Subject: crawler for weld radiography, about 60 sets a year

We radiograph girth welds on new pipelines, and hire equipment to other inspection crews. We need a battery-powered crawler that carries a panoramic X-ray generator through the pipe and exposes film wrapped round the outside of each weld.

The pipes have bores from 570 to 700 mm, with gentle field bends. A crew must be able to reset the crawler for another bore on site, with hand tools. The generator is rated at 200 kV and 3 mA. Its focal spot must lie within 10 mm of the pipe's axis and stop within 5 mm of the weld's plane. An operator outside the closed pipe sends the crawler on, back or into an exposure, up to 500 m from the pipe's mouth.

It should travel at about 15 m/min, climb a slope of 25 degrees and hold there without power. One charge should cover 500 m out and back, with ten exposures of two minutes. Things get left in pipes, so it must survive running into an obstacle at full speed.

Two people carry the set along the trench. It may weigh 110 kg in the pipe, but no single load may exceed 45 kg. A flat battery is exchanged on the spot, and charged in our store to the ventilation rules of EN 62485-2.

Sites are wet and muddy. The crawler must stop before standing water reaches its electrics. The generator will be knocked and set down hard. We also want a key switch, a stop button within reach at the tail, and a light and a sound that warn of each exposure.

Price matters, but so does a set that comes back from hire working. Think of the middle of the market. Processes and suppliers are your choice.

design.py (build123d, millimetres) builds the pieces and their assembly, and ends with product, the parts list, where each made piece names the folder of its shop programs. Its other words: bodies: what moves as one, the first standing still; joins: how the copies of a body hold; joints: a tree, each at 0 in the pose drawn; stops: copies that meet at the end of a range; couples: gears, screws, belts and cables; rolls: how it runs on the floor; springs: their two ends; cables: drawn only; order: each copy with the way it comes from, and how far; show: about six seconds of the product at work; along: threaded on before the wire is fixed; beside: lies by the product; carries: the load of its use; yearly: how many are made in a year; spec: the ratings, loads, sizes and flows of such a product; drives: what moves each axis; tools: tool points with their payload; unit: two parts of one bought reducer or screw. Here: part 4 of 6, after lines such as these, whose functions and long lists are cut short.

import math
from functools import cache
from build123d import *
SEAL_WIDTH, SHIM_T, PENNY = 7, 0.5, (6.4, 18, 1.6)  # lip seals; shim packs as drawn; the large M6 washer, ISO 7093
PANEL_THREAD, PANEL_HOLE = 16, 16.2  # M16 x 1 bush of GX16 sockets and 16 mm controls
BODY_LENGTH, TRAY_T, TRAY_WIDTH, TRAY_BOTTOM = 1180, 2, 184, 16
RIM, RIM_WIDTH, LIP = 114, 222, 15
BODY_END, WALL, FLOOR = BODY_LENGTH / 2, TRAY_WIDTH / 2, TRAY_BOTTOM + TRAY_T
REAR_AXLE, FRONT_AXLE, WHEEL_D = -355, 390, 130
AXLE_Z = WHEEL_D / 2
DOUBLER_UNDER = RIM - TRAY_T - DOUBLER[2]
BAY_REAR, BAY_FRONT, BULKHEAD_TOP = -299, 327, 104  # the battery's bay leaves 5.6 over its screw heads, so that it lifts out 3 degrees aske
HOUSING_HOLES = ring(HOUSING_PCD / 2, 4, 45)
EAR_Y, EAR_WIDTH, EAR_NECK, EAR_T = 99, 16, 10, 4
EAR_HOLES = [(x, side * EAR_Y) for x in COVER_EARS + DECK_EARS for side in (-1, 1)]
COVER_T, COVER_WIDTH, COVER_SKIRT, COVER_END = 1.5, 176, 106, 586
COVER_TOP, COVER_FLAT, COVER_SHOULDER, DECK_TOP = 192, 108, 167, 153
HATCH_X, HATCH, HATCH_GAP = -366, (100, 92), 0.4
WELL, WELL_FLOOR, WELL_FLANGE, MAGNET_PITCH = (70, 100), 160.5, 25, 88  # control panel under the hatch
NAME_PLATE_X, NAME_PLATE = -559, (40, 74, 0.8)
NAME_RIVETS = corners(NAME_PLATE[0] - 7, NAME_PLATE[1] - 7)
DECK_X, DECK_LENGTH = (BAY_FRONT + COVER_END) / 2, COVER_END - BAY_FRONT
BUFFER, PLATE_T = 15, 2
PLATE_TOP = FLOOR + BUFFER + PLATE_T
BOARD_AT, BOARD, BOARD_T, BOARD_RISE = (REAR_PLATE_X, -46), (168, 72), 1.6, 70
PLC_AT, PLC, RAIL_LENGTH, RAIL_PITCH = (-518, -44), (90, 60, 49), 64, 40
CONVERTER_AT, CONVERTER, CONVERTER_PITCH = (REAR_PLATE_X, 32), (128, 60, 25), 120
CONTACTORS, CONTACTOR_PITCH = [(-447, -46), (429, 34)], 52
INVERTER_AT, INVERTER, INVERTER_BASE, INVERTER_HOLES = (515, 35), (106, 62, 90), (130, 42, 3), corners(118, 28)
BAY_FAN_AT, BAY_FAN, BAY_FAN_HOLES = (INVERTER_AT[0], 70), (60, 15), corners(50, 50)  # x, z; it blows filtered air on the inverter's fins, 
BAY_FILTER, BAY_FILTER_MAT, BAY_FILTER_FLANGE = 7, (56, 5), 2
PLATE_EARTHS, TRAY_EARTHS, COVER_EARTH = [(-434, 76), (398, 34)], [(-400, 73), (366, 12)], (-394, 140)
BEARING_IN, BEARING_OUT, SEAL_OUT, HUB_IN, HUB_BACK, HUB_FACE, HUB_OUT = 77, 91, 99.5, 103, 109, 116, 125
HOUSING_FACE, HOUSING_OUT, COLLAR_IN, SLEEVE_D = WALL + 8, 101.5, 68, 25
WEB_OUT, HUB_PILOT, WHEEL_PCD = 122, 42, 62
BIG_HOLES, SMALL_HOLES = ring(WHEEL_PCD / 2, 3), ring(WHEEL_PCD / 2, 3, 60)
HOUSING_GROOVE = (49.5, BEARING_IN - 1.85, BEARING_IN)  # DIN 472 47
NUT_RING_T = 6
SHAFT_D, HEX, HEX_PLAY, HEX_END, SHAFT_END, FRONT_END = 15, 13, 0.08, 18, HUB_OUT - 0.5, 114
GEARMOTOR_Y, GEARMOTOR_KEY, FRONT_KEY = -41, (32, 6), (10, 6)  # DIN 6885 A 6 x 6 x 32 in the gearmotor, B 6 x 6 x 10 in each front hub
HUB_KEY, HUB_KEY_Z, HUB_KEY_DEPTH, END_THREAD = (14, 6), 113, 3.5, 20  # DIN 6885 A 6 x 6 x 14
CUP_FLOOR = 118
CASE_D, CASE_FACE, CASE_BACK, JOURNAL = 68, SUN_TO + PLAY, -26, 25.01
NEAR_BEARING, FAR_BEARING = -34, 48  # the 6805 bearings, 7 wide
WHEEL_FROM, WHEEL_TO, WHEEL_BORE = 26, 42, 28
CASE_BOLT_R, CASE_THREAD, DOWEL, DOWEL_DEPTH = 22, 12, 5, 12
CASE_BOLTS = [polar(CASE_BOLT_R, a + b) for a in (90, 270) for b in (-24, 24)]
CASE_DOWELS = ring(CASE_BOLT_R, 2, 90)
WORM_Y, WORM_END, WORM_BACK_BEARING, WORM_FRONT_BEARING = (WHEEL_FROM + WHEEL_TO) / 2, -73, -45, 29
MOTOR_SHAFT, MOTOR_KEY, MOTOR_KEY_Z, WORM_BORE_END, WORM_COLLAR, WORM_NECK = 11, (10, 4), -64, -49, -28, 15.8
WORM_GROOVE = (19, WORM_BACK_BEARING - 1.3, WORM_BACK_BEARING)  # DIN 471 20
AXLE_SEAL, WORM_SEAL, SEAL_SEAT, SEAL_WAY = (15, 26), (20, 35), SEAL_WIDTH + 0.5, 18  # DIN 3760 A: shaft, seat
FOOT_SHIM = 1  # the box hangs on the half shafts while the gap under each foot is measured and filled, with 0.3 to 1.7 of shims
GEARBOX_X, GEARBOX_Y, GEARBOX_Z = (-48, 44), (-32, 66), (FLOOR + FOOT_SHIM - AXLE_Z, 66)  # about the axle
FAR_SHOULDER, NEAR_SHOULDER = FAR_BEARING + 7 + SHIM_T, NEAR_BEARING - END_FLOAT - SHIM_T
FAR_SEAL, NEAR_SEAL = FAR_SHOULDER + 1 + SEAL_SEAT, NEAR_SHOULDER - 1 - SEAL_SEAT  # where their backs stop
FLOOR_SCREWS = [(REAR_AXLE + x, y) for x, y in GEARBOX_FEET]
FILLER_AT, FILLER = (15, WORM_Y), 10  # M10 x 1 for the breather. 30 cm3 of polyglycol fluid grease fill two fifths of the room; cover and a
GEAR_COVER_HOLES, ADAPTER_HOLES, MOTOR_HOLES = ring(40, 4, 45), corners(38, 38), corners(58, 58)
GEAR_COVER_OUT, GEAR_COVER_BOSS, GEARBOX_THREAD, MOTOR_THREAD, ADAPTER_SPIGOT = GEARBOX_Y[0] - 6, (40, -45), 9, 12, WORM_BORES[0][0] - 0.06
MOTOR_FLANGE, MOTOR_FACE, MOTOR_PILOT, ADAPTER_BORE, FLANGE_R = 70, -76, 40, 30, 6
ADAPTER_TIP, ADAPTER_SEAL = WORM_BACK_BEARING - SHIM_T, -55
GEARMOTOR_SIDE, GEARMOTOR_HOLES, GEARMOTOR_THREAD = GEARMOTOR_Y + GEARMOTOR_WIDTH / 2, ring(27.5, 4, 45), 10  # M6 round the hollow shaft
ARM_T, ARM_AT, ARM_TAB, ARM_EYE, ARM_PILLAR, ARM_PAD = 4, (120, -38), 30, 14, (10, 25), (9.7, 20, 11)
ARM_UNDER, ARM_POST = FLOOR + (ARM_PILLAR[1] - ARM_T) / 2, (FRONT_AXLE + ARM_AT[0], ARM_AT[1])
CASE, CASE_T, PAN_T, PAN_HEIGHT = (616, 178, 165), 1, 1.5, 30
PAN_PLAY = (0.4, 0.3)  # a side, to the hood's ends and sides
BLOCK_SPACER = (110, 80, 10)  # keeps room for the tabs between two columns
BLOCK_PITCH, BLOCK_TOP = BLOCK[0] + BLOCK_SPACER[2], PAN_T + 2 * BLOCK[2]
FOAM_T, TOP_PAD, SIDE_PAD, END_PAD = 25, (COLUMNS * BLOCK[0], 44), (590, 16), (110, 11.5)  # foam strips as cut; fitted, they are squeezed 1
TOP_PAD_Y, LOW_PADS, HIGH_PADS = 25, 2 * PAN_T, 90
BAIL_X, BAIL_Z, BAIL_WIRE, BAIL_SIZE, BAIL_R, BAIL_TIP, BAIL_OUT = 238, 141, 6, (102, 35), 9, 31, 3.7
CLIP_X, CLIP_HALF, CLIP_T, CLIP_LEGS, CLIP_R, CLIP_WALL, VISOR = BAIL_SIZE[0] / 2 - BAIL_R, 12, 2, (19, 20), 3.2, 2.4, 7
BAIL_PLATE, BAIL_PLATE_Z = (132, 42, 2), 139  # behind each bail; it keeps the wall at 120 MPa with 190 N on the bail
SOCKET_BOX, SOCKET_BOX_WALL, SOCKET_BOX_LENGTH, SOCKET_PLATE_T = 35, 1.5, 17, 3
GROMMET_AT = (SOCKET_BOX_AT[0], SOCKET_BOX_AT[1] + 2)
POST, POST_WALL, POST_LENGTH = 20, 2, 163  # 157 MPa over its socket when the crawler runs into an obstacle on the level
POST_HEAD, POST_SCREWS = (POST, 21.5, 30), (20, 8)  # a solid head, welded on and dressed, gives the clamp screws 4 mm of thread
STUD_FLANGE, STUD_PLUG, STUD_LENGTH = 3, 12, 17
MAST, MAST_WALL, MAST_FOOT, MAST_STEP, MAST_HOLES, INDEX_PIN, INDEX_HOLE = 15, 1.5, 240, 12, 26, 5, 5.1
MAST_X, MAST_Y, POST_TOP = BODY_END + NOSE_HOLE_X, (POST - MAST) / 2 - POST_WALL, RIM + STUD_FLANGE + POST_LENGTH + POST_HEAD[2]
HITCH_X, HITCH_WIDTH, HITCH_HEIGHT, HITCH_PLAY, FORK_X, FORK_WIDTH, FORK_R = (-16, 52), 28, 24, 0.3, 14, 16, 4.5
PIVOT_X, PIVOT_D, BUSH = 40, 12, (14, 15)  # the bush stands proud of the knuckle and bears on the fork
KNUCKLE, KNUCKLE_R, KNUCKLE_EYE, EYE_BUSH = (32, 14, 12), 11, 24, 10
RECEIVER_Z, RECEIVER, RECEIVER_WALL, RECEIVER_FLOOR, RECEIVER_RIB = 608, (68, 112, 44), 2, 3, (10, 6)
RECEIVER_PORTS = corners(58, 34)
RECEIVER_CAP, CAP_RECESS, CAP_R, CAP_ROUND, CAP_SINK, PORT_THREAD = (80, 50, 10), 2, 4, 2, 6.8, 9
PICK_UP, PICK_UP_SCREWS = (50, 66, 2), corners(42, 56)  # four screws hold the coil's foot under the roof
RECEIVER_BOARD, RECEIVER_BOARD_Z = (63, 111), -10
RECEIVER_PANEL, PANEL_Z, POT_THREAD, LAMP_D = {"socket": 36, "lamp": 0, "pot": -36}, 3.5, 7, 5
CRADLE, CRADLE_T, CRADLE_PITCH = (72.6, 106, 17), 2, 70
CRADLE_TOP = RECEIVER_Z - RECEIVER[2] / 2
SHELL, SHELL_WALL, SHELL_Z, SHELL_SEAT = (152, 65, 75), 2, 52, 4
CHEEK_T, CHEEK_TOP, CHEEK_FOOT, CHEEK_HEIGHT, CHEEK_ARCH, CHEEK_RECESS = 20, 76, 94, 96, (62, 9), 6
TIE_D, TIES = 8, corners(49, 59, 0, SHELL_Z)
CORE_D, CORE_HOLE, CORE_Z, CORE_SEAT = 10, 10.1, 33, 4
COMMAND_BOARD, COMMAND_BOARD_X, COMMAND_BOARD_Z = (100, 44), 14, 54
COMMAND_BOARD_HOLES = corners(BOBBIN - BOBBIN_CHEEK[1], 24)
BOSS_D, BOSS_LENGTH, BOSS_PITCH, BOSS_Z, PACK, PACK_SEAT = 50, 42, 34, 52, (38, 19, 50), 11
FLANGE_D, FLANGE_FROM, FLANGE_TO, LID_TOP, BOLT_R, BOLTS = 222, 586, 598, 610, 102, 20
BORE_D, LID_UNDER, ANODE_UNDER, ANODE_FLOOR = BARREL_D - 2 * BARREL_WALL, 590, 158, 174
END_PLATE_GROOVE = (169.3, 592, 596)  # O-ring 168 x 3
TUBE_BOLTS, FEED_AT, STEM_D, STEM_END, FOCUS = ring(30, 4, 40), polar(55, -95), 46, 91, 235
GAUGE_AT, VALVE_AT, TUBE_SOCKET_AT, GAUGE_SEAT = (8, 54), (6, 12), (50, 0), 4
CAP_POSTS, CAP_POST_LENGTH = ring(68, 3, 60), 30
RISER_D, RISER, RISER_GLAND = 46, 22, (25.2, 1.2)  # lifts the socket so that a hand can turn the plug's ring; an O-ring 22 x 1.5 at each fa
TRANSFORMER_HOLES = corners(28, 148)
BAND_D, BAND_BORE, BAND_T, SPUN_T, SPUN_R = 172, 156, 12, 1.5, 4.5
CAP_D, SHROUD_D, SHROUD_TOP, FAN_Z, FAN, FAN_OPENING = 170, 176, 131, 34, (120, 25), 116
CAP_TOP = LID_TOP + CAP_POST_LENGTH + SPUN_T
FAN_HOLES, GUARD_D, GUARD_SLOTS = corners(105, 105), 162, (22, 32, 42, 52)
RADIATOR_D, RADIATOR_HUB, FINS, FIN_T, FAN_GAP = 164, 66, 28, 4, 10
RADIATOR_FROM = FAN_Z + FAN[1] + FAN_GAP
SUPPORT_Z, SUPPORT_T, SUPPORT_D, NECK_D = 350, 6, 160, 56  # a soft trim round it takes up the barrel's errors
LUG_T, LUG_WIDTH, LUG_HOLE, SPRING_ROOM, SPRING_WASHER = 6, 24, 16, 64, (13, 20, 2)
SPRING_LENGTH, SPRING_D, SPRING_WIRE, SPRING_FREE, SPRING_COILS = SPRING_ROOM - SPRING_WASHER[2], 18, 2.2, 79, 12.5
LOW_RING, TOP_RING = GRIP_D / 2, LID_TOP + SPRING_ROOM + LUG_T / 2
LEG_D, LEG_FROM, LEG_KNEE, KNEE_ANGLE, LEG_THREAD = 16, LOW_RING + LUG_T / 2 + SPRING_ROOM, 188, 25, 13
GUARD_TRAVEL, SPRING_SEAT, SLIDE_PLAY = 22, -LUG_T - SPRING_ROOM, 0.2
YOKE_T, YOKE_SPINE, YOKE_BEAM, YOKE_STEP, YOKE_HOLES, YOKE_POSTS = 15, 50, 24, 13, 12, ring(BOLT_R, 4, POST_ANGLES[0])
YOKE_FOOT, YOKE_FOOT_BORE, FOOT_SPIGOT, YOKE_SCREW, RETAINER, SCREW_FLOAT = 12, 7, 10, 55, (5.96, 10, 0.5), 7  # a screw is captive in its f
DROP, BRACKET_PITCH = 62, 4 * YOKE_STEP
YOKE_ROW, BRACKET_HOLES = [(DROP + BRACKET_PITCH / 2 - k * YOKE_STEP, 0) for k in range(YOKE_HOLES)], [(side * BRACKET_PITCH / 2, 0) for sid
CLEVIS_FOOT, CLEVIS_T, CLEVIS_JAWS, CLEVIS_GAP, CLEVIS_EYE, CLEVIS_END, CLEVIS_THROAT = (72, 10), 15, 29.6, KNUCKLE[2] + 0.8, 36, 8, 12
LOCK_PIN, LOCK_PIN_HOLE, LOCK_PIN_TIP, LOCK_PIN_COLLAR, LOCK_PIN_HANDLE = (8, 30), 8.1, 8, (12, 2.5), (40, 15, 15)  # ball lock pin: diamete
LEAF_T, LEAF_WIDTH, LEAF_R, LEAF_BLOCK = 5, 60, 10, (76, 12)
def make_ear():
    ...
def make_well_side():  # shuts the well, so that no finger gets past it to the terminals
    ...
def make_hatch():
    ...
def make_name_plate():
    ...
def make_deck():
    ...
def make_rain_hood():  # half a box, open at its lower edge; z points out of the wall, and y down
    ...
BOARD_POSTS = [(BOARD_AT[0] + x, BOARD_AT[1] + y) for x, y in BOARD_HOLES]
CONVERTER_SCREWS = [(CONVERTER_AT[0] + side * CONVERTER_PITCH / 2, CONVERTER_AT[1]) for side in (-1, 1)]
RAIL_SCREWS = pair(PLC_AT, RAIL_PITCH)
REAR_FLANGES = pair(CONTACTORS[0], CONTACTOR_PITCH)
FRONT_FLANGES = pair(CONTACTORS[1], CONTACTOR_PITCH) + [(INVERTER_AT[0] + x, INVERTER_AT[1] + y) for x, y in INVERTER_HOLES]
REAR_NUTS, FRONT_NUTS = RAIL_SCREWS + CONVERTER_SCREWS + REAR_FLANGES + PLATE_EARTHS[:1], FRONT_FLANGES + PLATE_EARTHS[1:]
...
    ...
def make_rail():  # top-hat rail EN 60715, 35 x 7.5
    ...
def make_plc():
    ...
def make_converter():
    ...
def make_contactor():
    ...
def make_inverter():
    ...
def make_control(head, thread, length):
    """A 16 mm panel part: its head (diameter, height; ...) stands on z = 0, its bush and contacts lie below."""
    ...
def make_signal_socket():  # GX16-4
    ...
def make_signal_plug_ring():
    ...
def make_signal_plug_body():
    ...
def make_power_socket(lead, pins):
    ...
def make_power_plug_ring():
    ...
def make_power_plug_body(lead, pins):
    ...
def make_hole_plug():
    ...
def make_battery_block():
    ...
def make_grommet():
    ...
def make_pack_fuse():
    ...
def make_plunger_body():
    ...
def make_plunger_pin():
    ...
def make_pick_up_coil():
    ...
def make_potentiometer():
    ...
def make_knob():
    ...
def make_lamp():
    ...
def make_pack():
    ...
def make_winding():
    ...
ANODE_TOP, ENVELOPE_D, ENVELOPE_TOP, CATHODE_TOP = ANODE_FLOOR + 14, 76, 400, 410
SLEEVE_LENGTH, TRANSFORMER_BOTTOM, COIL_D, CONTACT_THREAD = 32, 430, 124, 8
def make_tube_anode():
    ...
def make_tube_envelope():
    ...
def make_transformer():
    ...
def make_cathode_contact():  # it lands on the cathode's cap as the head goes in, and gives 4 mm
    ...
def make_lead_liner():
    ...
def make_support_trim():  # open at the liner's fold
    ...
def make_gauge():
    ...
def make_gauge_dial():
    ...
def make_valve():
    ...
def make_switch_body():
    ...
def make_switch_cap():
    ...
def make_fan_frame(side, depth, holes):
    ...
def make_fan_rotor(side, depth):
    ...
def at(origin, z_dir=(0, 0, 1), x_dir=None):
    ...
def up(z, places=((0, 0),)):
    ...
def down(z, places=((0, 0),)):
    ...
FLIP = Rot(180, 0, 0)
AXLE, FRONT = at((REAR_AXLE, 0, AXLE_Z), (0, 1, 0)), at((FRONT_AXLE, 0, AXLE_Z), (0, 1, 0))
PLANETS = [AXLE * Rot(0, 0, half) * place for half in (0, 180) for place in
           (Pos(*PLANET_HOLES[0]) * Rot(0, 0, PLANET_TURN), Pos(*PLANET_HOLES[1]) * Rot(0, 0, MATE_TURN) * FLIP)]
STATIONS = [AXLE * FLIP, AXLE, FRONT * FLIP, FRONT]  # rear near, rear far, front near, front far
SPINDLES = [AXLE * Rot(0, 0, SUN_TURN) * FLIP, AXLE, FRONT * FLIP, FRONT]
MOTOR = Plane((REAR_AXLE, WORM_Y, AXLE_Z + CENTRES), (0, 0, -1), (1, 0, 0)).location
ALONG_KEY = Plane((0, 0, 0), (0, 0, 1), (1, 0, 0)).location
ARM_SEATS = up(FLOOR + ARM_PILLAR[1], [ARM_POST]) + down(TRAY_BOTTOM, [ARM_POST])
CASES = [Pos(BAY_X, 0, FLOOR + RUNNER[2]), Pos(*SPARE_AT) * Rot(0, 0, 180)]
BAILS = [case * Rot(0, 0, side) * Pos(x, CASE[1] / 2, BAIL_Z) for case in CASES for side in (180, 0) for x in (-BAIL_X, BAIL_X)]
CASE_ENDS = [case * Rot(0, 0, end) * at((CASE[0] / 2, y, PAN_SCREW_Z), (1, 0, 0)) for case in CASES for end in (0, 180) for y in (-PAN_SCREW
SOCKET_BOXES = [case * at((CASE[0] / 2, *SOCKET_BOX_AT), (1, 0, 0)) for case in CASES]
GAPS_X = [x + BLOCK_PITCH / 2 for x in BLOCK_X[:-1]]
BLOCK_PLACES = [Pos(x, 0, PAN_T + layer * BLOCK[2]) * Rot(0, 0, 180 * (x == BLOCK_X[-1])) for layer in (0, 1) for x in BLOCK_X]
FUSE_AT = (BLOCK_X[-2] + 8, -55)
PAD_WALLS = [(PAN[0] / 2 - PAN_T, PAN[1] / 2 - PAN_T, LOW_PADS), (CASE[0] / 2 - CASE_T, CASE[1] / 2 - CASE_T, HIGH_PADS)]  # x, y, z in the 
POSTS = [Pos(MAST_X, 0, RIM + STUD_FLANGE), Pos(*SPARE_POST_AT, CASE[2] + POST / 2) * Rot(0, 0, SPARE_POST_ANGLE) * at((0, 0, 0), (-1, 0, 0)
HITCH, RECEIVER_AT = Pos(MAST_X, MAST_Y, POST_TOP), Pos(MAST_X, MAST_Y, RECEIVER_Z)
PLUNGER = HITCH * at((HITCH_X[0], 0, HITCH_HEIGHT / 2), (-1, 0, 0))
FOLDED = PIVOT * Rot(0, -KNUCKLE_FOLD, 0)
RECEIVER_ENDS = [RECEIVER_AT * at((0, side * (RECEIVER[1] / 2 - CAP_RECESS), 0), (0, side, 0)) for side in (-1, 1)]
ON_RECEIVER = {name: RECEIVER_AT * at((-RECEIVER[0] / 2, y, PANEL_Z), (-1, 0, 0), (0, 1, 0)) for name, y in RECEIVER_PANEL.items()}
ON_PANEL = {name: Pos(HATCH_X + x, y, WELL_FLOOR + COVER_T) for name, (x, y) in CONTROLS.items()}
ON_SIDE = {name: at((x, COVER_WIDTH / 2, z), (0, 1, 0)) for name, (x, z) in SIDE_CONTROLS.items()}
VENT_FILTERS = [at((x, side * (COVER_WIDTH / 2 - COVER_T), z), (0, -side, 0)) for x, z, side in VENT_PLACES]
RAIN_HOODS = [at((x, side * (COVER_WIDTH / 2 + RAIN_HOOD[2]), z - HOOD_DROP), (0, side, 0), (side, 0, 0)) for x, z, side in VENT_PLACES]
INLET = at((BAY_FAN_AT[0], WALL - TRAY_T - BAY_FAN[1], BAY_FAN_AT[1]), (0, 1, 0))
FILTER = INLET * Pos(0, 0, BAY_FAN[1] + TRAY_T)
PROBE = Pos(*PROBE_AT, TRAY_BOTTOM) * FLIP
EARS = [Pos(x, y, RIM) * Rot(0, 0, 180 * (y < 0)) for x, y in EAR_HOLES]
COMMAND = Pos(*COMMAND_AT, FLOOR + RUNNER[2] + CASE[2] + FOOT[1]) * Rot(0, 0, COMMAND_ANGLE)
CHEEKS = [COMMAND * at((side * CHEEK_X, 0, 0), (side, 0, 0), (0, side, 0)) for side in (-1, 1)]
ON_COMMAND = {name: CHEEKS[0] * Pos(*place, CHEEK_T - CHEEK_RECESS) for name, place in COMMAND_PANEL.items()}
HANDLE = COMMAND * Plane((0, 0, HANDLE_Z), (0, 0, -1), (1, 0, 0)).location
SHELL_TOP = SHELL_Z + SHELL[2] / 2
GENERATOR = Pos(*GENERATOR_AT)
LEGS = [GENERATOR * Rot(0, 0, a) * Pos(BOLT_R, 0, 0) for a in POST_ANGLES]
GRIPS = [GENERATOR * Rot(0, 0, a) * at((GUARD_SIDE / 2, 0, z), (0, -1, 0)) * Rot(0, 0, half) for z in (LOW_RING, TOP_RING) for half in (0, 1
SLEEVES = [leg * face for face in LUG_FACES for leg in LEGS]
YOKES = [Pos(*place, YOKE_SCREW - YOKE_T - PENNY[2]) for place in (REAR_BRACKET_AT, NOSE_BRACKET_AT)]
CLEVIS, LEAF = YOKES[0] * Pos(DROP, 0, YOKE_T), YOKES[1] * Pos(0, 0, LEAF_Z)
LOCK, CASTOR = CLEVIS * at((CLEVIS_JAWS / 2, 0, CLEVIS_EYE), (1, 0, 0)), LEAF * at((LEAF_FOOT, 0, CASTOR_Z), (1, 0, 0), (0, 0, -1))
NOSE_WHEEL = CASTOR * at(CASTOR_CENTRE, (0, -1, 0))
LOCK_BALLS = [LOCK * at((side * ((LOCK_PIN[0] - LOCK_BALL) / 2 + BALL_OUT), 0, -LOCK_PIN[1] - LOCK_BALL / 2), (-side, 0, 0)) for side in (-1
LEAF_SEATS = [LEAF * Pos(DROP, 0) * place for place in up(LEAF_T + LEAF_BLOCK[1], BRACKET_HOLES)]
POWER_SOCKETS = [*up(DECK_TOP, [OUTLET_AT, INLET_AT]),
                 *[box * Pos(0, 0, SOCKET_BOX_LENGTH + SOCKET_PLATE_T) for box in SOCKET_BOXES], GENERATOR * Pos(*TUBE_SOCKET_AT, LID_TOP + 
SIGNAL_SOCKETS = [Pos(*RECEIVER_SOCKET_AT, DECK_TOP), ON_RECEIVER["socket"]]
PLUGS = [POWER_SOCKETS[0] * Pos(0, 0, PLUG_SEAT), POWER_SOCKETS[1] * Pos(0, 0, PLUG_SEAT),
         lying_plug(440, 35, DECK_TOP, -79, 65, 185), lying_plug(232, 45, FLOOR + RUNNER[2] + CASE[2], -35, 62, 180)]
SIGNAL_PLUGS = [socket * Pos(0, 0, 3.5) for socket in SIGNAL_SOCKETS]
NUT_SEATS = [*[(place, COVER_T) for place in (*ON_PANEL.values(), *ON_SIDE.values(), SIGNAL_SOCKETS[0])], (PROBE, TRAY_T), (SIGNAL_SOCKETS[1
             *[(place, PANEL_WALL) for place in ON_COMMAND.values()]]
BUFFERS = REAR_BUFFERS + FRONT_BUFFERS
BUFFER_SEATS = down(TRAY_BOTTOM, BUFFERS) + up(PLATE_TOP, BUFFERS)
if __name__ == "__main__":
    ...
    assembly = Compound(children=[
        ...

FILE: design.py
        *[at((HATCH_X, y, 0), (0, -1, 0)) * make_well_side() for y in (COVER_T - WELL[1] / 2, WELL[1] / 2)],  # Well side
        Pos(HATCH_X, 0, COVER_TOP - COVER_T) * make_hatch(),  # Hatch-1
        *[Pos(HATCH_X + side * MAGNET_PITCH / 2, 0, COVER_TOP - COVER_T - 3) * make_pin(6, 3) for side in (-1, 1)],  # Hatch magnet
        Pos(NAME_PLATE_X, 0, COVER_TOP) * make_name_plate(),  # Name plate-1
        *[Pos(NAME_PLATE_X + x, y, COVER_TOP + NAME_PLATE[2]) * make_rivet() for x, y in NAME_RIVETS],  # Rivet
        Pos(DECK_X, 0, DECK_TOP) * make_deck(),  # Deck-1
        *[place * make_vent_filter() for place in VENT_FILTERS],  # Vent filter
        *[place * make_rain_hood() for place in RAIN_HOODS],  # Rain hood
        Pos(BAY_REAR, 0, COVER_SKIRT) * Rot(0, 0, 180) * make_seal_tape(COVER_END + BAY_REAR),  # Cover seal-1
        Pos(BAY_FRONT, 0, COVER_SKIRT) * make_seal_tape(DECK_LENGTH),  # Deck seal-1
        *[ear * make_ear() for ear in EARS],  # Ear
        *[ear * Pos(0, 0, EAR_T) * make_button_screw(4, 8) for ear in EARS],  # Ear screw
        *[place * make_clinch_nut(4) for place in down(RIM - TRAY_T, EAR_HOLES)],  # Rim nut

        ON_PANEL["key"] * make_control(((19, 3), (13, 7)), 12, 26),  # Key switch-1
        ON_PANEL["selector"] * make_control(((19, 3), (15, 16)), 12, 26),  # Voltage selector-1
        ON_PANEL["fuse"] * make_control(((19, 3), (12, 10)), 12, 26),  # Control fuse-1
        ON_PANEL["voltmeter"] * make_control(((24, 8),), 12, 26),  # Voltmeter-1
        ON_PANEL["timer"] * make_control(((22, 6), (16, 18)), 12, 26),  # Exposure timer-1
        ON_SIDE["stop"] * make_control(((20, 5), (13, 13), (30, 27)), 12, 34),  # Stop button-1
        ON_SIDE["sounder"] * make_control(((20, 6),), 12, 30),  # Sounder-1
        ON_SIDE["lamp"] * make_control(((20, 3), (17, 16)), 12, 30),  # Warning lamp-1
        PROBE * make_control(((20, 3), (8, 9)), 10, 18),  # Water probe-1
        *[place * Pos(0, 0, -wall) * FLIP * make_nut(PANEL_THREAD, 19, 2.5) for place, wall in NUT_SEATS],  # Panel nut
        *[place * make_signal_socket() for place in SIGNAL_SOCKETS],  # Signal socket
        *[place * make_signal_plug_ring() for place in SIGNAL_PLUGS],  # Signal plug ring
        *[place * make_signal_plug_body() for place in SIGNAL_PLUGS],  # Signal plug body
        POWER_SOCKETS[0] * make_power_socket("generator", pins=False),  # Deck outlet-1
        POWER_SOCKETS[1] * make_power_socket("battery", pins=True),  # Deck inlet-1
        *[place * make_power_socket("battery", pins=False) for place in POWER_SOCKETS[2:4]],  # Battery socket
        POWER_SOCKETS[4] * make_power_socket("generator", pins=True),  # Generator socket-1
        *[socket * place * make_button_screw(3, 6) for socket in POWER_SOCKETS[:4] for place in up(3, SOCKET_SCREWS)],  # Socket screw
        *[socket * place * make_clinch_nut(3) for socket in POWER_SOCKETS[:2] for place in down(-COVER_T, SOCKET_SCREWS)],  # Deck nut
        *[POWER_SOCKETS[4] * place * make_cap_screw(3, 30) for place in up(3, SOCKET_SCREWS)],  # Riser screw
        *[place * make_power_plug_ring() for place in PLUGS],  # Power plug ring
        PLUGS[0] * make_power_plug_body("generator", pins=True),  # Outlet plug-1
        PLUGS[1] * make_power_plug_body("battery", pins=False),  # Inlet plug-1
        PLUGS[2] * make_power_plug_body("generator", pins=False),  # Generator plug-1
        PLUGS[3] * make_power_plug_body("battery", pins=True),  # Battery plug-1

        *[place * make_buffer() for place in up(FLOOR, BUFFERS)],  # Buffer
        *[seat * make_washer(4.3, 9, 0.8) for seat in BUFFER_SEATS],  # Buffer washer
        *[seat * Pos(0, 0, 0.8) * make_button_screw(4, 6) for seat in BUFFER_SEATS],  # Buffer screw
        Pos(0, 0, PLATE_TOP - PLATE_T) * make_rear_plate(),  # Rear plate-1
        Pos(0, 0, PLATE_TOP - PLATE_T) * make_front_plate(),  # Front plate-1
        *[place * make_clinch_nut(4) for place in down(PLATE_TOP - PLATE_T, REAR_NUTS + FRONT_NUTS)],  # Plate nut
        Pos(*PLC_AT, PLATE_TOP) * make_rail(),  # Rail-1
        Pos(*PLC_AT, PLATE_TOP) * make_plc(),  # PLC-1
        Pos(*CONVERTER_AT, PLATE_TOP) * make_converter(),  # Converter-1
        *[place * make_contactor() for place in up(PLATE_TOP, CONTACTORS)],  # Contactor
        Pos(*INVERTER_AT, PLATE_TOP) * make_inverter(),  # Inverter-1
        INLET * make_fan_frame(*BAY_FAN, BAY_FAN_HOLES),  # Bay fan frame-1
        INLET * make_fan_rotor(*BAY_FAN),  # Bay fan rotor-1
        FILTER * make_bay_filter(),  # Bay filter cover-1
        FILTER * make_pin(*BAY_FILTER_MAT),  # Bay filter mat-1
        *[FILTER * place * make_fan_screw() for place in up(BAY_FILTER_FLANGE, BAY_FAN_HOLES)],  # Bay fan screw
        *[place * make_button_screw(4, 6) for place in up(PLATE_TOP + 1, RAIL_SCREWS) + up(PLATE_TOP + 1.5, CONVERTER_SCREWS) + up(PLATE_TOP + 0.8, PLATE_EARTHS)],  # Plate screw
        *[place * make_button_screw(4, 8) for place in up(PLATE_TOP + 3, REAR_FLANGES + FRONT_FLANGES)],  # Unit screw
        *[place * make_standoff(BOARD_RISE) for place in up(PLATE_TOP, BOARD_POSTS)],  # Board standoff
        Pos(*BOARD_AT, PLATE_TOP + BOARD_RISE) * make_drive_board(),  # Drive board-1
        *[place * make_button_screw(4, 8) for place in down(PLATE_TOP - PLATE_T, BOARD_POSTS) + up(PLATE_TOP + BOARD_RISE + BOARD_T, BOARD_POSTS)],  # Standoff screw

        Pos(REAR_AXLE, 0, AXLE_Z) * make_gearbox(),  # Gearbox-1
        Pos(REAR_AXLE, 0, AXLE_Z) * Pos(*FILLER_AT, GEARBOX_Z[1] + 1) * make_breather(),  # Breather-1
        Pos(REAR_AXLE, 0, AXLE_Z) * Pos(*FILLER_AT, GEARBOX_Z[1]) * make_washer(FILLER + 0.2, 13.5, 1),  # Filler ring-1
        *[place * make_washer(6.1, 12, FOOT_SHIM) for place in up(FLOOR, FLOOR_SCREWS)],  # Foot shim
        *[place * make_button_screw(6, 16) for place in down(TRAY_BOTTOM, FLOOR_SCREWS)],  # Gearbox screw
        AXLE * make_gearbox_cover(),  # Gearbox cover-1
        *[AXLE * place * make_button_screw(4, 12) for place in down(GEAR_COVER_OUT, GEAR_COVER_HOLES)],  # Gearbox cover screw
        AXLE * make_differential_case(),  # Differential case-1
        AXLE * make_differential_lid(),  # Differential lid-1
        AXLE * make_worm_wheel(),  # Worm wheel-1
        *[AXLE * place * make_cap_screw(5, 35) for place in up(WHEEL_TO, CASE_BOLTS)],  # Differential screw
        *[AXLE * place * make_pin(DOWEL, 35) for place in up(CASE_FACE - DOWEL_DEPTH + 1, CASE_DOWELS)],  # Differential dowel
        *[spindle * make_sun() for spindle in SPINDLES[:2]],  # Sun
        *[place * make_planet() for place in PLANETS],  # Planet
        *[AXLE * Pos(0, 0, z) * make_inner_ring(6805) for z in (NEAR_BEARING, FAR_BEARING)],  # Case bearing inner
        *[AXLE * Pos(0, 0, z) * make_outer_ring(6805) for z in (NEAR_BEARING, FAR_BEARING)],  # Case bearing outer
        *[AXLE * Pos(0, 0, z) * make_washer(30, 36.9, SHIM_T) for z in (NEAR_SHOULDER, FAR_SHOULDER - SHIM_T)],  # Case shim
        *[AXLE * place * make_shaft_seal(*AXLE_SEAL) for place in up(NEAR_SEAL) + down(FAR_SEAL)],  # Axle seal
        MOTOR * make_worm(),  # Worm-1
        MOTOR * Pos(0, 0, WORM_BACK_BEARING) * make_inner_ring(6004),  # Thrust bearing inner-1
        MOTOR * Pos(0, 0, WORM_BACK_BEARING) * make_outer_ring(6004),  # Thrust bearing outer-1
        MOTOR * Pos(0, 0, WORM_FRONT_BEARING) * make_inner_ring(6001),  # Nose bearing inner-1
        MOTOR * Pos(0, 0, WORM_FRONT_BEARING) * make_outer_ring(6001),  # Nose bearing outer-1
        MOTOR * Pos(0, 0, WORM_FRONT_BEARING + 8) * make_wave_washer(),  # Wave washer-1
        MOTOR * Pos(0, 0, ADAPTER_TIP) * make_washer(30, 41.9, SHIM_T),  # Thrust shim-1
        MOTOR * Pos(0, 0, ADAPTER_SEAL) * make_shaft_seal(*WORM_SEAL),  # Worm seal-1
        MOTOR * Pos(0, 0, WORM_BACK_BEARING - 1.2) * make_circlip(23.4, WORM_GROOVE[0], 1.2, 3.6, 11.3),  # Worm circlip-1
        MOTOR * make_motor_adapter(),  # Motor adapter-1
        *[MOTOR * place * make_cap_screw(5, 20) for place in down(MOTOR_FACE + ADAPTER_SINK, ADAPTER_HOLES)],  # Adapter screw
        MOTOR * make_motor_stator(),  # Motor stator-1
        MOTOR * make_motor_rotor(),  # Motor rotor-1
        MOTOR * Pos(3, 0, MOTOR_KEY_Z) * ALONG_KEY * make_key(*MOTOR_KEY),  # Motor key-1
        *[MOTOR * place * make_cap_screw(5, 16) for place in down(MOTOR_FACE - MOTOR_FLANGE_T, MOTOR_HOLES)],  # Motor screw

        *[spindle * make_half_shaft() for spindle in SPINDLES[:2]],  # Half shaft
        FRONT * make_front_axle(),  # Front axle-1
        Pos(FRONT_AXLE, 0, AXLE_Z) * make_gearmotor_case(),  # Gearmotor case-1
        FRONT * make_gearmotor_shaft(),  # Gearmotor shaft-1
        Pos(FRONT_AXLE, 0, AXLE_Z) * make_torque_arm(),  # Torque arm-1
        *[FRONT * place * make_button_screw(6, 12) for place in up(GEARMOTOR_SIDE + ARM_T, GEARMOTOR_HOLES)],  # Arm screw
        Pos(*ARM_POST, FLOOR) * make_washer(6, *ARM_PILLAR),  # Arm pillar-1
        *[Pos(*ARM_POST, z - ARM_PAD[2] / 2) * make_washer(*ARM_PAD) for z in ((FLOOR + ARM_UNDER) / 2, (ARM_UNDER + ARM_T + FLOOR + ARM_PILLAR[1]) / 2)],  # Arm pad
        *[seat * make_washer(*PENNY) for seat in ARM_SEATS],  # Pillar washer
        *[seat * Pos(0, 0, PENNY[2]) * make_button_screw(6, 12) for seat in ARM_SEATS],  # Pillar screw
        FRONT * Pos(10 - HUB_KEY_DEPTH, 0, GEARMOTOR_Y) * ALONG_KEY * make_key(*GEARMOTOR_KEY),  # Gearmotor key-1
        *[spindle * Pos(10 - HUB_KEY_DEPTH, 0, FRONT_END - FRONT_KEY[0] / 2) * ALONG_KEY * make_square_key(*FRONT_KEY) for spindle in SPINDLES[2:]],  # Front hub key
        *[station * make_bearing_housing() for station in STATIONS],  # Bearing housing
        *[station * Pos(0, 0, WALL - TRAY_T - NUT_RING_T) * make_nut_ring() for station in STATIONS],  # Nut ring
        *[station * place * make_button_screw(5, 16) for station in STATIONS for place in up(HOUSING_FACE, HOUSING_HOLES)],  # Housing screw
        *[station * Pos(0, 0, BEARING_IN) * make_inner_ring(6204) for station in STATIONS],  # Wheel bearing inner
        *[station * Pos(0, 0, BEARING_IN) * make_outer_ring(6204) for station in STATIONS],  # Wheel bearing outer
        *[station * Pos(0, 0, BEARING_IN - 1.75) * make_circlip(HOUSING_GROOVE[0], 42.5, 1.75, 7.3, 19.6) for station in STATIONS],  # Housing circlip
        *[station * Pos(0, 0, SEAL_OUT) * FLIP * make_shaft_seal(SLEEVE_D, 40) for station in STATIONS],  # Shaft seal
        *[spindle * make_seal_sleeve() for spindle in SPINDLES],  # Seal sleeve
        *[spindle * Pos(10 - HUB_KEY_DEPTH, 0, HUB_KEY_Z) * ALONG_KEY * make_key(*HUB_KEY) for spindle in SPINDLES[:2]],  # Hub key
        *[spindle * make_hub() for spindle in SPINDLES],  # Hub
        *[spindle * Pos(0, 0, HUB_OUT) * make_washer(9, 28, 3) for spindle in SPINDLES[:2]],  # Hub washer
        *[spindle * make_axle_cup() for spindle in SPINDLES[2:]],  # Axle cup
        *[spindle * Pos(0, 0, z) * make_cap_screw(8, 20) for spindle, z in zip(SPINDLES, (HUB_OUT + 3, HUB_OUT + 3, CUP_FLOOR, CUP_FLOOR))],  # Axle screw
        *[spindle * make_rim() for spindle in SPINDLES],  # Rim
        *[spindle * make_tyre() for spindle in SPINDLES],  # Tyre
        *[spindle * place * make_cap_screw(5, 12) for spindle in SPINDLES for place in up(WEB_OUT, BIG_HOLES)],  # Wheel screw
        *[spindle * place * make_button_screw(4, 12) for spindle in SPINDLES for place in up(WEB_OUT, SMALL_HOLES)],  # Small wheel screw

        *[case * Pos(0, 0, CASE[2]) * make_battery_hood() for case in CASES],  # Battery hood
        *[case * FLIP * make_battery_pan() for case in CASES],  # Battery pan
        *[end * Pos(0, 0, -CASE_T - PAN_PLAY[0] - PAN_T) * FLIP * make_clinch_nut(4) for end in CASE_ENDS],  # Pan nut
        *[end * make_button_screw(4, 6) for end in CASE_ENDS],  # Pan screw
        *[case * place * make_battery_block() for case in CASES for place in BLOCK_PLACES],  # Battery block
        *[case * at((x - BLOCK_SPACER[2] / 2, 0, PAN_T + BLOCK_SPACER[0] / 2), (1, 0, 0)) * make_block_spacer() for case in CASES for x in GAPS_X],  # Block spacer
        *[case * Pos(0, side * TOP_PAD_Y + FOAM_T / 2, CASE[2] - CASE_T - TOP_PAD[1] / 2) * Rot(90, 0, 0) * make_top_pad() for case in CASES for side in (-1, 1)],  # Top pad
        *[case * Pos(0, side * (y - SIDE_PAD[1] / 2), z) * make_side_pad() for case in CASES for _, y, z in PAD_WALLS for side in (-1, 1)],  # Side pad
        *[case * Rot(0, 0, end) * Pos(0, x - END_PAD[1] / 2, z) * make_end_pad() for case in CASES for x, _, z in PAD_WALLS for end in (-90, 90)],  # End pad
        *[case * Pos(*FUSE_AT, BLOCK_TOP) * make_pack_fuse() for case in CASES],  # Pack fuse
        *[case * at((CASE[0] / 2, *GROMMET_AT), (1, 0, 0)) * make_grommet() for case in CASES],  # Grommet
        *[box * make_socket_box() for box in SOCKET_BOXES],  # Socket box
        *[box * Pos(0, 0, SOCKET_BOX_LENGTH) * make_socket_plate() for box in SOCKET_BOXES],  # Socket plate
        *[bail * Pos(0, BAIL_OUT, 0) * make_bail() for bail in BAILS],  # Bail

        *[bail * Pos(CLIP_X, 0, 0) * make_right_clip() for bail in BAILS],  # Right clip
        *[bail * Pos(-CLIP_X, 0, 0) * make_left_clip() for bail in BAILS],  # Left clip
        *[bail * at((0, -CASE_T, BAIL_PLATE_Z - BAIL_Z), (0, -1, 0)) * make_bail_plate() for bail in BAILS],  # Bail plate

        *[post * make_post() for post in POSTS],  # Post
        *[post * Pos(0, 0, POST_LENGTH) * make_post_head() for post in POSTS],  # Post head
        *[post * Pos(0, 0, -STUD_FLANGE) * make_post_stud() for post in POSTS],  # Post stud
        Pos(MAST_X, 0, DOUBLER_UNDER) * FLIP * make_lock_nut(8),  # Post nut-1
        *[POSTS[0] * at((0, MAST_Y - MAST / 2 - 8, POST_LENGTH + z), (0, -1, 0)) * make_cap_screw(4, 8) for z in POST_SCREWS],  # Mast screw
        Pos(MAST_X, MAST_Y, MAST_FOOT) * make_mast(),  # Mast-1
        HITCH * make_hitch(),  # Hitch-1
        PLUNGER * make_plunger_body(),  # Plunger body-1
        PLUNGER * make_plunger_pin(),  # Plunger pin-1
        HITCH * at((PIVOT_X, -HITCH_WIDTH / 2, HITCH_HEIGHT / 2), (0, 1, 0)) * make_pin(PIVOT_D, HITCH_WIDTH),  # Knuckle pin-1
        HITCH * Pos(*PIN_SCREW_AT) * FLIP * make_set_screw(),  # Pin screw-1
        FOLDED * make_knuckle(),  # Knuckle-1
        FOLDED * Pos(KNUCKLE_EYE, 0, -KNUCKLE[2] / 2) * make_washer(LOCK_PIN[0] + 0.06, EYE_BUSH + 0.04, KNUCKLE[2]),  # Eye bush-1
        HITCH * at((PIVOT_X, -BUSH[1] / 2, HITCH_HEIGHT / 2), (0, 1, 0)) * make_washer(PIVOT_D + 0.06, BUSH[0] + 0.04, BUSH[1]),  # Knuckle bush-1
        Pos(MAST_X, MAST_Y, CRADLE_TOP - CRADLE_T) * make_cradle(),  # Cradle-1
        *[Pos(MAST_X, MAST_Y) * place * make_button_screw(4, 8) for place in down(CRADLE_TOP - CRADLE_T, CRADLE_HOLES)],  # Cradle screw
        RECEIVER_AT * make_receiver_case(),  # Receiver case-1
        *[end * make_receiver_cap() for end in RECEIVER_ENDS],  # Receiver cap
        *[end * place * make_countersunk_screw(16) for end in RECEIVER_ENDS for place in up(RECEIVER_CAP[2], RECEIVER_PORTS)],  # Receiver screw
        RECEIVER_AT * Pos(0, 0, RECEIVER_BOARD_Z) * make_receiver_board(),  # Receiver board-1
        RECEIVER_AT * Pos(0, 0, RECEIVER[2] / 2 - RECEIVER_WALL) * make_pick_up_coil(),  # Pick-up coil-1
        *[RECEIVER_AT * place * make_countersunk_screw(8) for place in up(RECEIVER[2] / 2, PICK_UP_SCREWS)],  # Pick-up screw
        ON_RECEIVER["lamp"] * Pos(0, 0, -RECEIVER_WALL - 1) * make_lamp(),  # Signal lamp-1
        ON_RECEIVER["pot"] * Pos(0, 0, -RECEIVER_WALL) * make_potentiometer(),  # Gain control-1
        ON_RECEIVER["pot"] * make_nut(POT_THREAD, 10, 2),  # Gain control nut-1
        ON_RECEIVER["pot"] * Pos(0, 0, 4) * make_knob(),  # Gain knob-1

        COMMAND * Pos(0, 0, SHELL_Z) * make_command_shell(),  # Command shell-1
        CHEEKS[0] * make_panel_cheek(),  # Panel cheek-1
        CHEEKS[1] * make_battery_cheek(),  # Battery cheek-1
        *[side * at(place, (0, -1, 0)) * make_foot() for side in CHEEKS for place in FOOT_HOLES],  # Foot
        *[COMMAND * at((0, y, z), (1, 0, 0)) * make_tie_bar() for y, z in TIES],  # Tie bar
        *[side * place * make_cap_screw(4, 20) for side in CHEEKS for place in up(CHEEK_T - CHEEK_RECESS, TIES)],  # Tie screw
        CHEEKS[1] * Pos(0, BOSS_Z, CHEEK_T) * make_battery_cap(),  # Battery cap-1
        *[CHEEKS[1] * place * make_cap_screw(4, 25) for place in down(SHELL_SEAT, BOSS_HOLES)],  # Battery cap screw
        CHEEKS[1] * Pos(0, BOSS_Z, CHEEK_T - PACK_SEAT) * make_pack(),  # Command battery-1
        HANDLE * make_handle(),  # Handle-1
        HANDLE * make_handle_grip(),  # Handle grip-1
        *[COMMAND * place * make_handle_post() for place in up(SHELL_TOP, HANDLE_HOLES)],  # Handle post
        *[COMMAND * place * make_cap_screw(5, 55) for place in down(SHELL_TOP - SHELL_WALL, HANDLE_HOLES)],  # Handle screw
        *[COMMAND * place * make_hole_plug() for place in down(SHELL_Z - SHELL[2] / 2, HANDLE_HOLES)],  # Hole plug
        COMMAND * at((0, 0, CORE_Z), (1, 0, 0)) * make_coil_core(),  # Coil core-1
        COMMAND * Pos(COMMAND_BOARD_X, 0, CORE_Z) * make_bobbin(),  # Bobbin-1
        COMMAND * at((COMMAND_BOARD_X, 0, CORE_Z), (1, 0, 0)) * make_winding(),  # Winding-1
        COMMAND * Pos(COMMAND_BOARD_X, 0, COMMAND_BOARD_Z) * make_command_board(),  # Command board-1
        *[COMMAND * Pos(COMMAND_BOARD_X, 0) * place * make_tapping_screw() for place in up(COMMAND_BOARD_Z + BOARD_T, COMMAND_BOARD_HOLES)],  # Command board screw
        ON_COMMAND["meter"] * make_control(((24, 4),), 12, 24),  # Command meter-1
        ON_COMMAND["key"] * make_control(((21, 4), (14, 10)), 12, 28),  # Command switch-1
        ON_COMMAND["charge"] * make_signal_socket(),  # Charge socket-1

        GENERATOR * make_barrel(),  # Barrel-1
        GENERATOR * make_barrel_flange(),  # Barrel flange-1
        GENERATOR * make_anode_plate(),  # Anode plate-1
        *[leg * Pos(0, 0, LEG_FROM) * Rot(0, 0, 180) * make_leg() for leg in LEGS],  # Leg
        *[leg * Pos(0, 0, LEG_KNEE) * Rot(0, 0, 180) * Rot(0, 90 - KNEE_ANGLE, 0) * make_knee() for leg in LEGS],  # Knee
        GENERATOR * make_end_plate(),  # End plate-1
        GENERATOR * Pos(0, 0, sum(END_PLATE_GROOVE[1:]) / 2) * make_o_ring(168, 3),  # End plate seal-1
        *[GENERATOR * place * make_cap_screw(5, 30) for place in up(LID_TOP, FLANGE_HOLES)],  # Flange screw
        GENERATOR * make_tube_anode(),  # Tube anode-1
        GENERATOR * make_tube_envelope(),  # Tube envelope-1
        GENERATOR * Pos(0, 0, ANODE_FLOOR + 1.2) * make_o_ring(70, 3),  # Anode seal-1
        *[GENERATOR * place * make_cap_screw(5, 25) for place in down(ANODE_UNDER, TUBE_BOLTS)],  # Tube screw
        *[GENERATOR * Pos(0, 0, z) * make_washer(ENVELOPE_D + 0.1, ENVELOPE_D + 8, SLEEVE_LENGTH) for z in (ANODE_TOP, 2 * FOCUS - ANODE_TOP - SLEEVE_LENGTH)],  # Lead sleeve
        GENERATOR * Pos(0, 0, SUPPORT_Z) * make_tube_support(),  # Tube support-1
        GENERATOR * make_support_trim(),  # Support trim-1
        GENERATOR * make_lead_liner(),  # Lead liner-1
        GENERATOR * make_transformer(),  # Transformer-1
        GENERATOR * make_cathode_contact(),  # Cathode contact-1
        *[GENERATOR * place * make_cap_screw(6, 16) for place in down(LID_UNDER - 6, TRANSFORMER_HOLES)],  # Transformer screw
        GENERATOR * Pos(*GAUGE_AT, LID_TOP - GAUGE_SEAT) * make_gauge(),  # Gauge-1
        GENERATOR * Pos(*GAUGE_AT, LID_TOP - GAUGE_SEAT + 30) * make_gauge_dial(),  # Gauge dial-1
        GENERATOR * Pos(*VALVE_AT, LID_TOP) * make_valve(),  # Fill valve-1
        GENERATOR * Pos(*FEED_AT, ANODE_UNDER) * FLIP * make_switch_body(),  # Pressure switch-1
        GENERATOR * Pos(*FEED_AT, ANODE_UNDER) * FLIP * make_switch_cap(),  # Pressure switch cap-1
        GENERATOR * Pos(*TUBE_SOCKET_AT, LID_TOP) * make_socket_riser(),  # Socket riser-1
        *[GENERATOR * Pos(*TUBE_SOCKET_AT, LID_TOP + z) * make_o_ring(22, 1.5) for z in (RISER_GLAND[1] / 2, RISER - RISER_GLAND[1] / 2)],  # Riser seal
        GENERATOR * Pos(0, 0, LID_TOP) * make_cap_band(),  # Cap band-1
        GENERATOR * Pos(0, 0, CAP_TOP) * FLIP * make_top_cap(),  # Top cap-1
        *[GENERATOR * place * make_standoff(CAP_POST_LENGTH, 8) for place in up(LID_TOP, CAP_POSTS)],  # Cap standoff
        *[GENERATOR * place * make_button_screw(4, 8) for place in up(CAP_TOP, CAP_POSTS)],  # Top cap screw
        GENERATOR * make_radiator(),  # Radiator-1
        GENERATOR * Pos(0, 0, RADIATOR_FROM + STEM_SCREW_SINK) * FLIP * make_cap_screw(8, 25),  # Radiator screw-1
        GENERATOR * Pos(0, 0, FAN_Z) * make_fan_frame(*FAN, FAN_HOLES),  # Fan frame-1
        GENERATOR * Pos(0, 0, FAN_Z) * make_fan_rotor(*FAN),  # Fan rotor-1
        GENERATOR * Pos(0, 0, FAN_Z - SPUN_T) * make_shroud(),  # Shroud-1
        GENERATOR * Pos(0, 0, FAN_Z - 2 * SPUN_T) * make_fan_guard(),  # Fan guard-1
        *[GENERATOR * place * make_washer(4.3, 8, FAN_GAP) for place in up(RADIATOR_FROM - FAN_GAP, FAN_HOLES)],  # Fan spacer
        *[GENERATOR * place * make_button_screw(4, 45) for place in down(FAN_Z - 2 * SPUN_T, FAN_HOLES)],  # Fan screw
        *[GENERATOR * Pos(0, 0, z) * make_guard_ring() for z in (LOW_RING, TOP_RING)],  # Guard ring
        *[leg * Pos(0, 0, z) * make_guard_lug() for z in (LOW_RING, TOP_RING) for leg in LEGS],  # Guard lug
        *[place * make_grip_shell() for place in GRIPS],  # Grip shell
        *[place * Pos(0, 0, SPRING_SEAT) * make_guard_spring() for place in SLEEVES],  # Guard spring
        *[place * Pos(0, 0, SPRING_SEAT + SPRING_LENGTH) * make_washer(*SPRING_WASHER) for place in SLEEVES],  # Spring washer
        *[place * make_guard_sleeve() for place in SLEEVES],  # Guard sleeve
        *[place * make_guard_stem() for place in SLEEVES],  # Guard stem

        *[yoke * make_yoke() for yoke in YOKES],  # Yoke
        *[yoke * place * make_yoke_foot() for yoke in YOKES for place in up(0, YOKE_POSTS)],  # Yoke foot
        *[yoke * place * make_washer(*PENNY) for yoke in YOKES for place in up(YOKE_T, YOKE_POSTS)],  # Yoke washer
        *[yoke * place * make_hexagon_screw(6, YOKE_SCREW) for yoke in YOKES for place in up(YOKE_T + PENNY[2], YOKE_POSTS)],  # Yoke screw
        *[yoke * place * make_washer(*RETAINER) for yoke in YOKES for place in up(RETAINER[2] - YOKE_FOOT, YOKE_POSTS)],  # Yoke retainer
        CLEVIS * make_clevis(),  # Clevis-1
        *[CLEVIS * place * make_hexagon_screw(8, 25) for place in up(CLEVIS_FOOT[1], BRACKET_HOLES)],  # Clevis screw
        LOCK * make_lock_pin(),  # Lock pin-1
        *[place * make_lock_ball() for place in LOCK_BALLS],  # Lock pin ball
        LEAF * make_nose_leaf(),  # Nose leaf-1
        *[LEAF * Pos(DROP, 0, z) * make_leaf_block() for z in (-LEAF_BLOCK[1], LEAF_T)],  # Leaf block
        *[seat * make_washer(8.4, 16, 1.6) for seat in LEAF_SEATS],  # Leaf washer
        *[seat * Pos(0, 0, 1.6) * make_hexagon_screw(8, 45) for seat in LEAF_SEATS],  # Leaf screw
        CASTOR * make_castor_head(),  # Castor head-1
        CASTOR * make_castor_fork(),  # Castor fork-1
        NOSE_WHEEL * make_castor_wheel(),  # Castor wheel-1
        CASTOR * Pos(0, 0, LEAF_T) * make_lock_nut(12),  # Castor nut-1
    ])

# ================================================================ pieces
STAINLESS, ALUMINIUM, ALLOY_STEEL, ACETAL = "stainless steel 304", "aluminium 6061-T6", "alloy steel 42CrMo4", "acetal (POM)"
YELLOW, WHITE, BLACK = "#a9961f paint", "#e4e0d4 paint", "black plastic"
MADE = [
    (STAINLESS, "stainless steel", ["Tray", "End wall", "Bulkhead", "Nose plate", "Nose doubler", "Rear cover", "Cover end", "Control panel", "Well side", "Name plate", "Deck", "Ear", "Nut ring", "Hub", "Axle cup",
                                    "Battery hood", "Battery pan", "Socket box", "Socket plate", "Bail", "Right clip", "Left clip", "Bail plate", "Post", "Post head", "Post stud", "Mast", "Hitch", "Knuckle", "Cradle",
                                    "Handle", "Handle post", "Guard spring", "Nose gusset", "Post socket", "Torque arm", "Yoke foot", "Clevis", "Rain hood"]),
    ("stainless steel 430", "stainless steel", ["Hatch"]),
    ("stainless steel 420", "stainless steel", ["Seal sleeve"]),
    (ALUMINIUM, "aluminium", ["Gearbox", "Gearbox cover", "Motor adapter", "Bearing housing", "Rim", "Tie bar", "Socket riser", "Yoke", "Leaf block"]),
    (ALUMINIUM, YELLOW, ["Barrel", "Barrel flange", "Anode plate", "End plate", "Leg", "Knee"]),
    ("aluminium 6063-T6", "aluminium", ["Receiver case"]),
    ("aluminium 6063-T6", "#b3ab98 anodised aluminium", ["Command shell"]),
    ("aluminium 6063-T6", "black anodised aluminium", ["Radiator"]),
    ("aluminium 5052-H32", "aluminium", ["Rear plate", "Front plate", "Fan guard"]),
    ("aluminium 3003-H14", WHITE, ["Top cap", "Shroud"]),
    (ALLOY_STEEL, "blackened steel", ["Sun", "Planet", "Half shaft", "Front axle", "Guard sleeve", "Guard stem"]),
    (ALLOY_STEEL, "zinc steel", ["Nose leaf"]),
    ("ductile iron", "cast iron", ["Differential case", "Differential lid"]),
    ("mild steel S235", "black paint", ["Guard ring", "Guard lug"]),
    ("mild steel S235", "zinc steel", ["Coil core"]),
    (ACETAL, BLACK, ["Receiver cap", "Panel cheek", "Battery cheek", "Battery cap", "Cap band"]),
    ("acrylic", "clear", ["Tube support"]),
    ("PA12", "white plastic", ["Bobbin"]),
    ("rubber NR", "black rubber", ["Tyre", "Runner"]),
    ("rubber EPDM", "black rubber", ["Grip shell", "Handle grip"]),
    ("foam", "dark grey foam", ["Top pad", "Side pad", "End pad"]),
    ("ABS", "light grey plastic", ["Block spacer"]),
    ("FR4", "green plastic", ["Drive board", "Receiver board", "Command board"]),
]
# Screws in tapped holes and the guard stems are set with medium threadlocker, but for the screws of the ears, the mast, the brackets and the earth tags.
STANDARD = {
    "ISO7380 M3x6": ["Socket screw"], "ISO7380 M4x6": ["Buffer screw", "Plate screw", "Pan screw"], "ISO7380 M4x8": ["Ear screw", "Standoff screw", "Unit screw", "Cradle screw", "Top cap screw"],
    "ISO7380 M4x12": ["Gearbox cover screw", "Small wheel screw"], "ISO7380 M4x45": ["Fan screw"], "ISO7380 M5x16": ["Housing screw"], "ISO7380 M6x12": ["Arm screw", "Pillar screw"],
    "ISO4762 M4x20": ["Tie screw"], "ISO4762 M4x25": ["Battery cap screw"], "ISO4762 M4x8": ["Mast screw"], "ISO4762 M5x12": ["Wheel screw"], "ISO4762 M5x16": ["Motor screw"],
    "ISO4762 M5x20": ["Adapter screw"], "ISO4762 M5x25": ["Tube screw"], "ISO4762 M5x30": ["Flange screw"], "ISO4762 M5x35": ["Differential screw"], "ISO4762 M5x55": ["Handle screw"],
    "ISO4762 M6x16": ["Transformer screw"], "ISO4762 M8x25": ["Radiator screw"], "ISO10642 M3x16": ["Receiver screw"], "TAPPING 2.9x9.5": ["Command board screw"],
    "ISO4762 M3x30": ["Riser screw"], "ISO4026 M3x6": ["Pin screw"], "ISO4032 M4": ["Earth nut"], "ISO7040 M8": ["Post nut"], "ISO7089 M4": ["Buffer washer"],
    "CLINCH M3": ["Deck nut"], "CLINCH M4": ["Pan nut", "Rim nut", "Plate nut"], "ISO2338 5x35": ["Differential dowel"], "ISO2338 12x28": ["Knuckle pin"],
    "ISO10642 M3x8": ["Pick-up screw"], "ISO7380 M6x16": ["Gearbox screw"], "ISO4017 M6x55": ["Yoke screw"], "ISO4017 M8x25": ["Clevis screw"], "ISO4017 M8x45": ["Leaf screw"],
    "ISO7089 M8": ["Leaf washer"], "ISO7040 M12": ["Castor nut"],
}


def male(d, pitch, z0, z1):
    return [{"male": True, "d": d, "pitch": pitch, "from": [0, 0, z0], "to": [0, 0, z1]}]


def female(d, pitch, z0, z1, places=((0, 0),)):
    return [{"male": False, "d": d, "pitch": pitch, "from": [x, y, z0], "to": [x, y, z1]} for x, y in places]


def unit(name, material, finish, grams, threads=None, **more):
    return {"bought": name, "material": material, "finish": finish, "grams": grams, **({"threads": threads} if threads else {}), **more}


def bush(length):
    return male(PANEL_THREAD, 1, 0, -length)


MOTOR_UNIT = "permanent-magnet brushed DC motor 110 V 100 W, 1500 rpm, 1.15 A, 70 mm flange, with spring-applied brake 1 N m 24 V 6 W and encoder of 100 lines"
GEARMOTOR_UNIT = "geared brushed DC motor 110 V 100 W, worm 40:1, hollow shaft 20, 1500 rpm, 1.15 A, with spring-applied brake 1 N m 24 V 6 W"
WORM_UNIT = "matched worm reducer set 40:1, 40 mm centres: case-hardened ground worm with 11 mm input bore, throated bronze wheel"
LOOM_UNIT, FILTER_UNIT = "keyed latching connector pair, 16 ways, 600 V 20 A, on a self-adhesive mount", "fan filter 60 x 60 with slotted cover and open-cell mat"
TUBE_UNIT = "panoramic glass X-ray tube 200 kV 3 mA, conical target, focal spot 1 x 2"
PLUG_UNIT, SIGNAL_PLUG_UNIT = "keyed circular cable plug M24x1.5 with cable clamp, 250 V, insert of 3 x 25 A or 7 x 13 A", "keyed GX16-4 cable plug with boot, 125 V 5 A"
SOCKET_UNIT = "keyed flanged circular socket M24x1.5, 250 V, earth contact on the shell"
PLUG_BODIES = ["Outlet plug", "Inlet plug", "Generator plug", "Battery plug"]
PLUNGER_UNIT, FAN_UNIT = "short index plunger M10x1, pin 5, with T-handle", "axial fan 120 x 120 x 25, 24 V 17 W, 250 m3/h, closed corners"
GAUGE_UNIT, SWITCH_UNIT = "SF6 density dial, 40 across, 0 to 10 bar, G1/8 stem with its O-ring", "gas pressure and temperature cut-out with sealed feed-through, M16x1 with its O-ring"
TAPE_UNIT, BAY_FAN_UNIT = "self-adhesive EPDM foam sealing tape 8 x 3", "ball-bearing cooling fan 60 x 15, 24 V 3 W, 38 m3/h"
CASTOR_UNIT, LOCK_PIN_UNIT = "rubber-tyred swivel castor 100 x 32, 128 high, with M12 x 25 stem, 80 kg", "stainless ball lock pin with T-handle and push button, 8 across, grip 30, 28 kN in double shear"
pieces = {
    **{name: {"folder": name.lower().replace(" ", "_"), "material": material, "finish": finish} for material, finish, names in MADE for name in names},
    **{name: {"bought": standard, "finish": "stainless steel"} for standard, names in STANDARD.items() for name in names},
    **{f"{name} bearing {half}": {"bought": f"BEARING {number}"} for name, number in (("Wheel", 6204), ("Case", 6805), ("Thrust", 6004), ("Nose", 6001)) for half in ("inner", "outer")},  # sealed on both sides
    "Axle screw": {"bought": "ISO4762 M8x20", "finish": "blackened steel"},
    "Rivet": {"bought": "RIVET 2x2.3", "finish": "copper"},
    "Hatch magnet": {"bought": "MAGNET 6x3"},
    "Signal lamp": {"bought": "LED 5", "finish": "dark red plastic"},
    "End plate seal": {"bought": "ORING 168x3"},
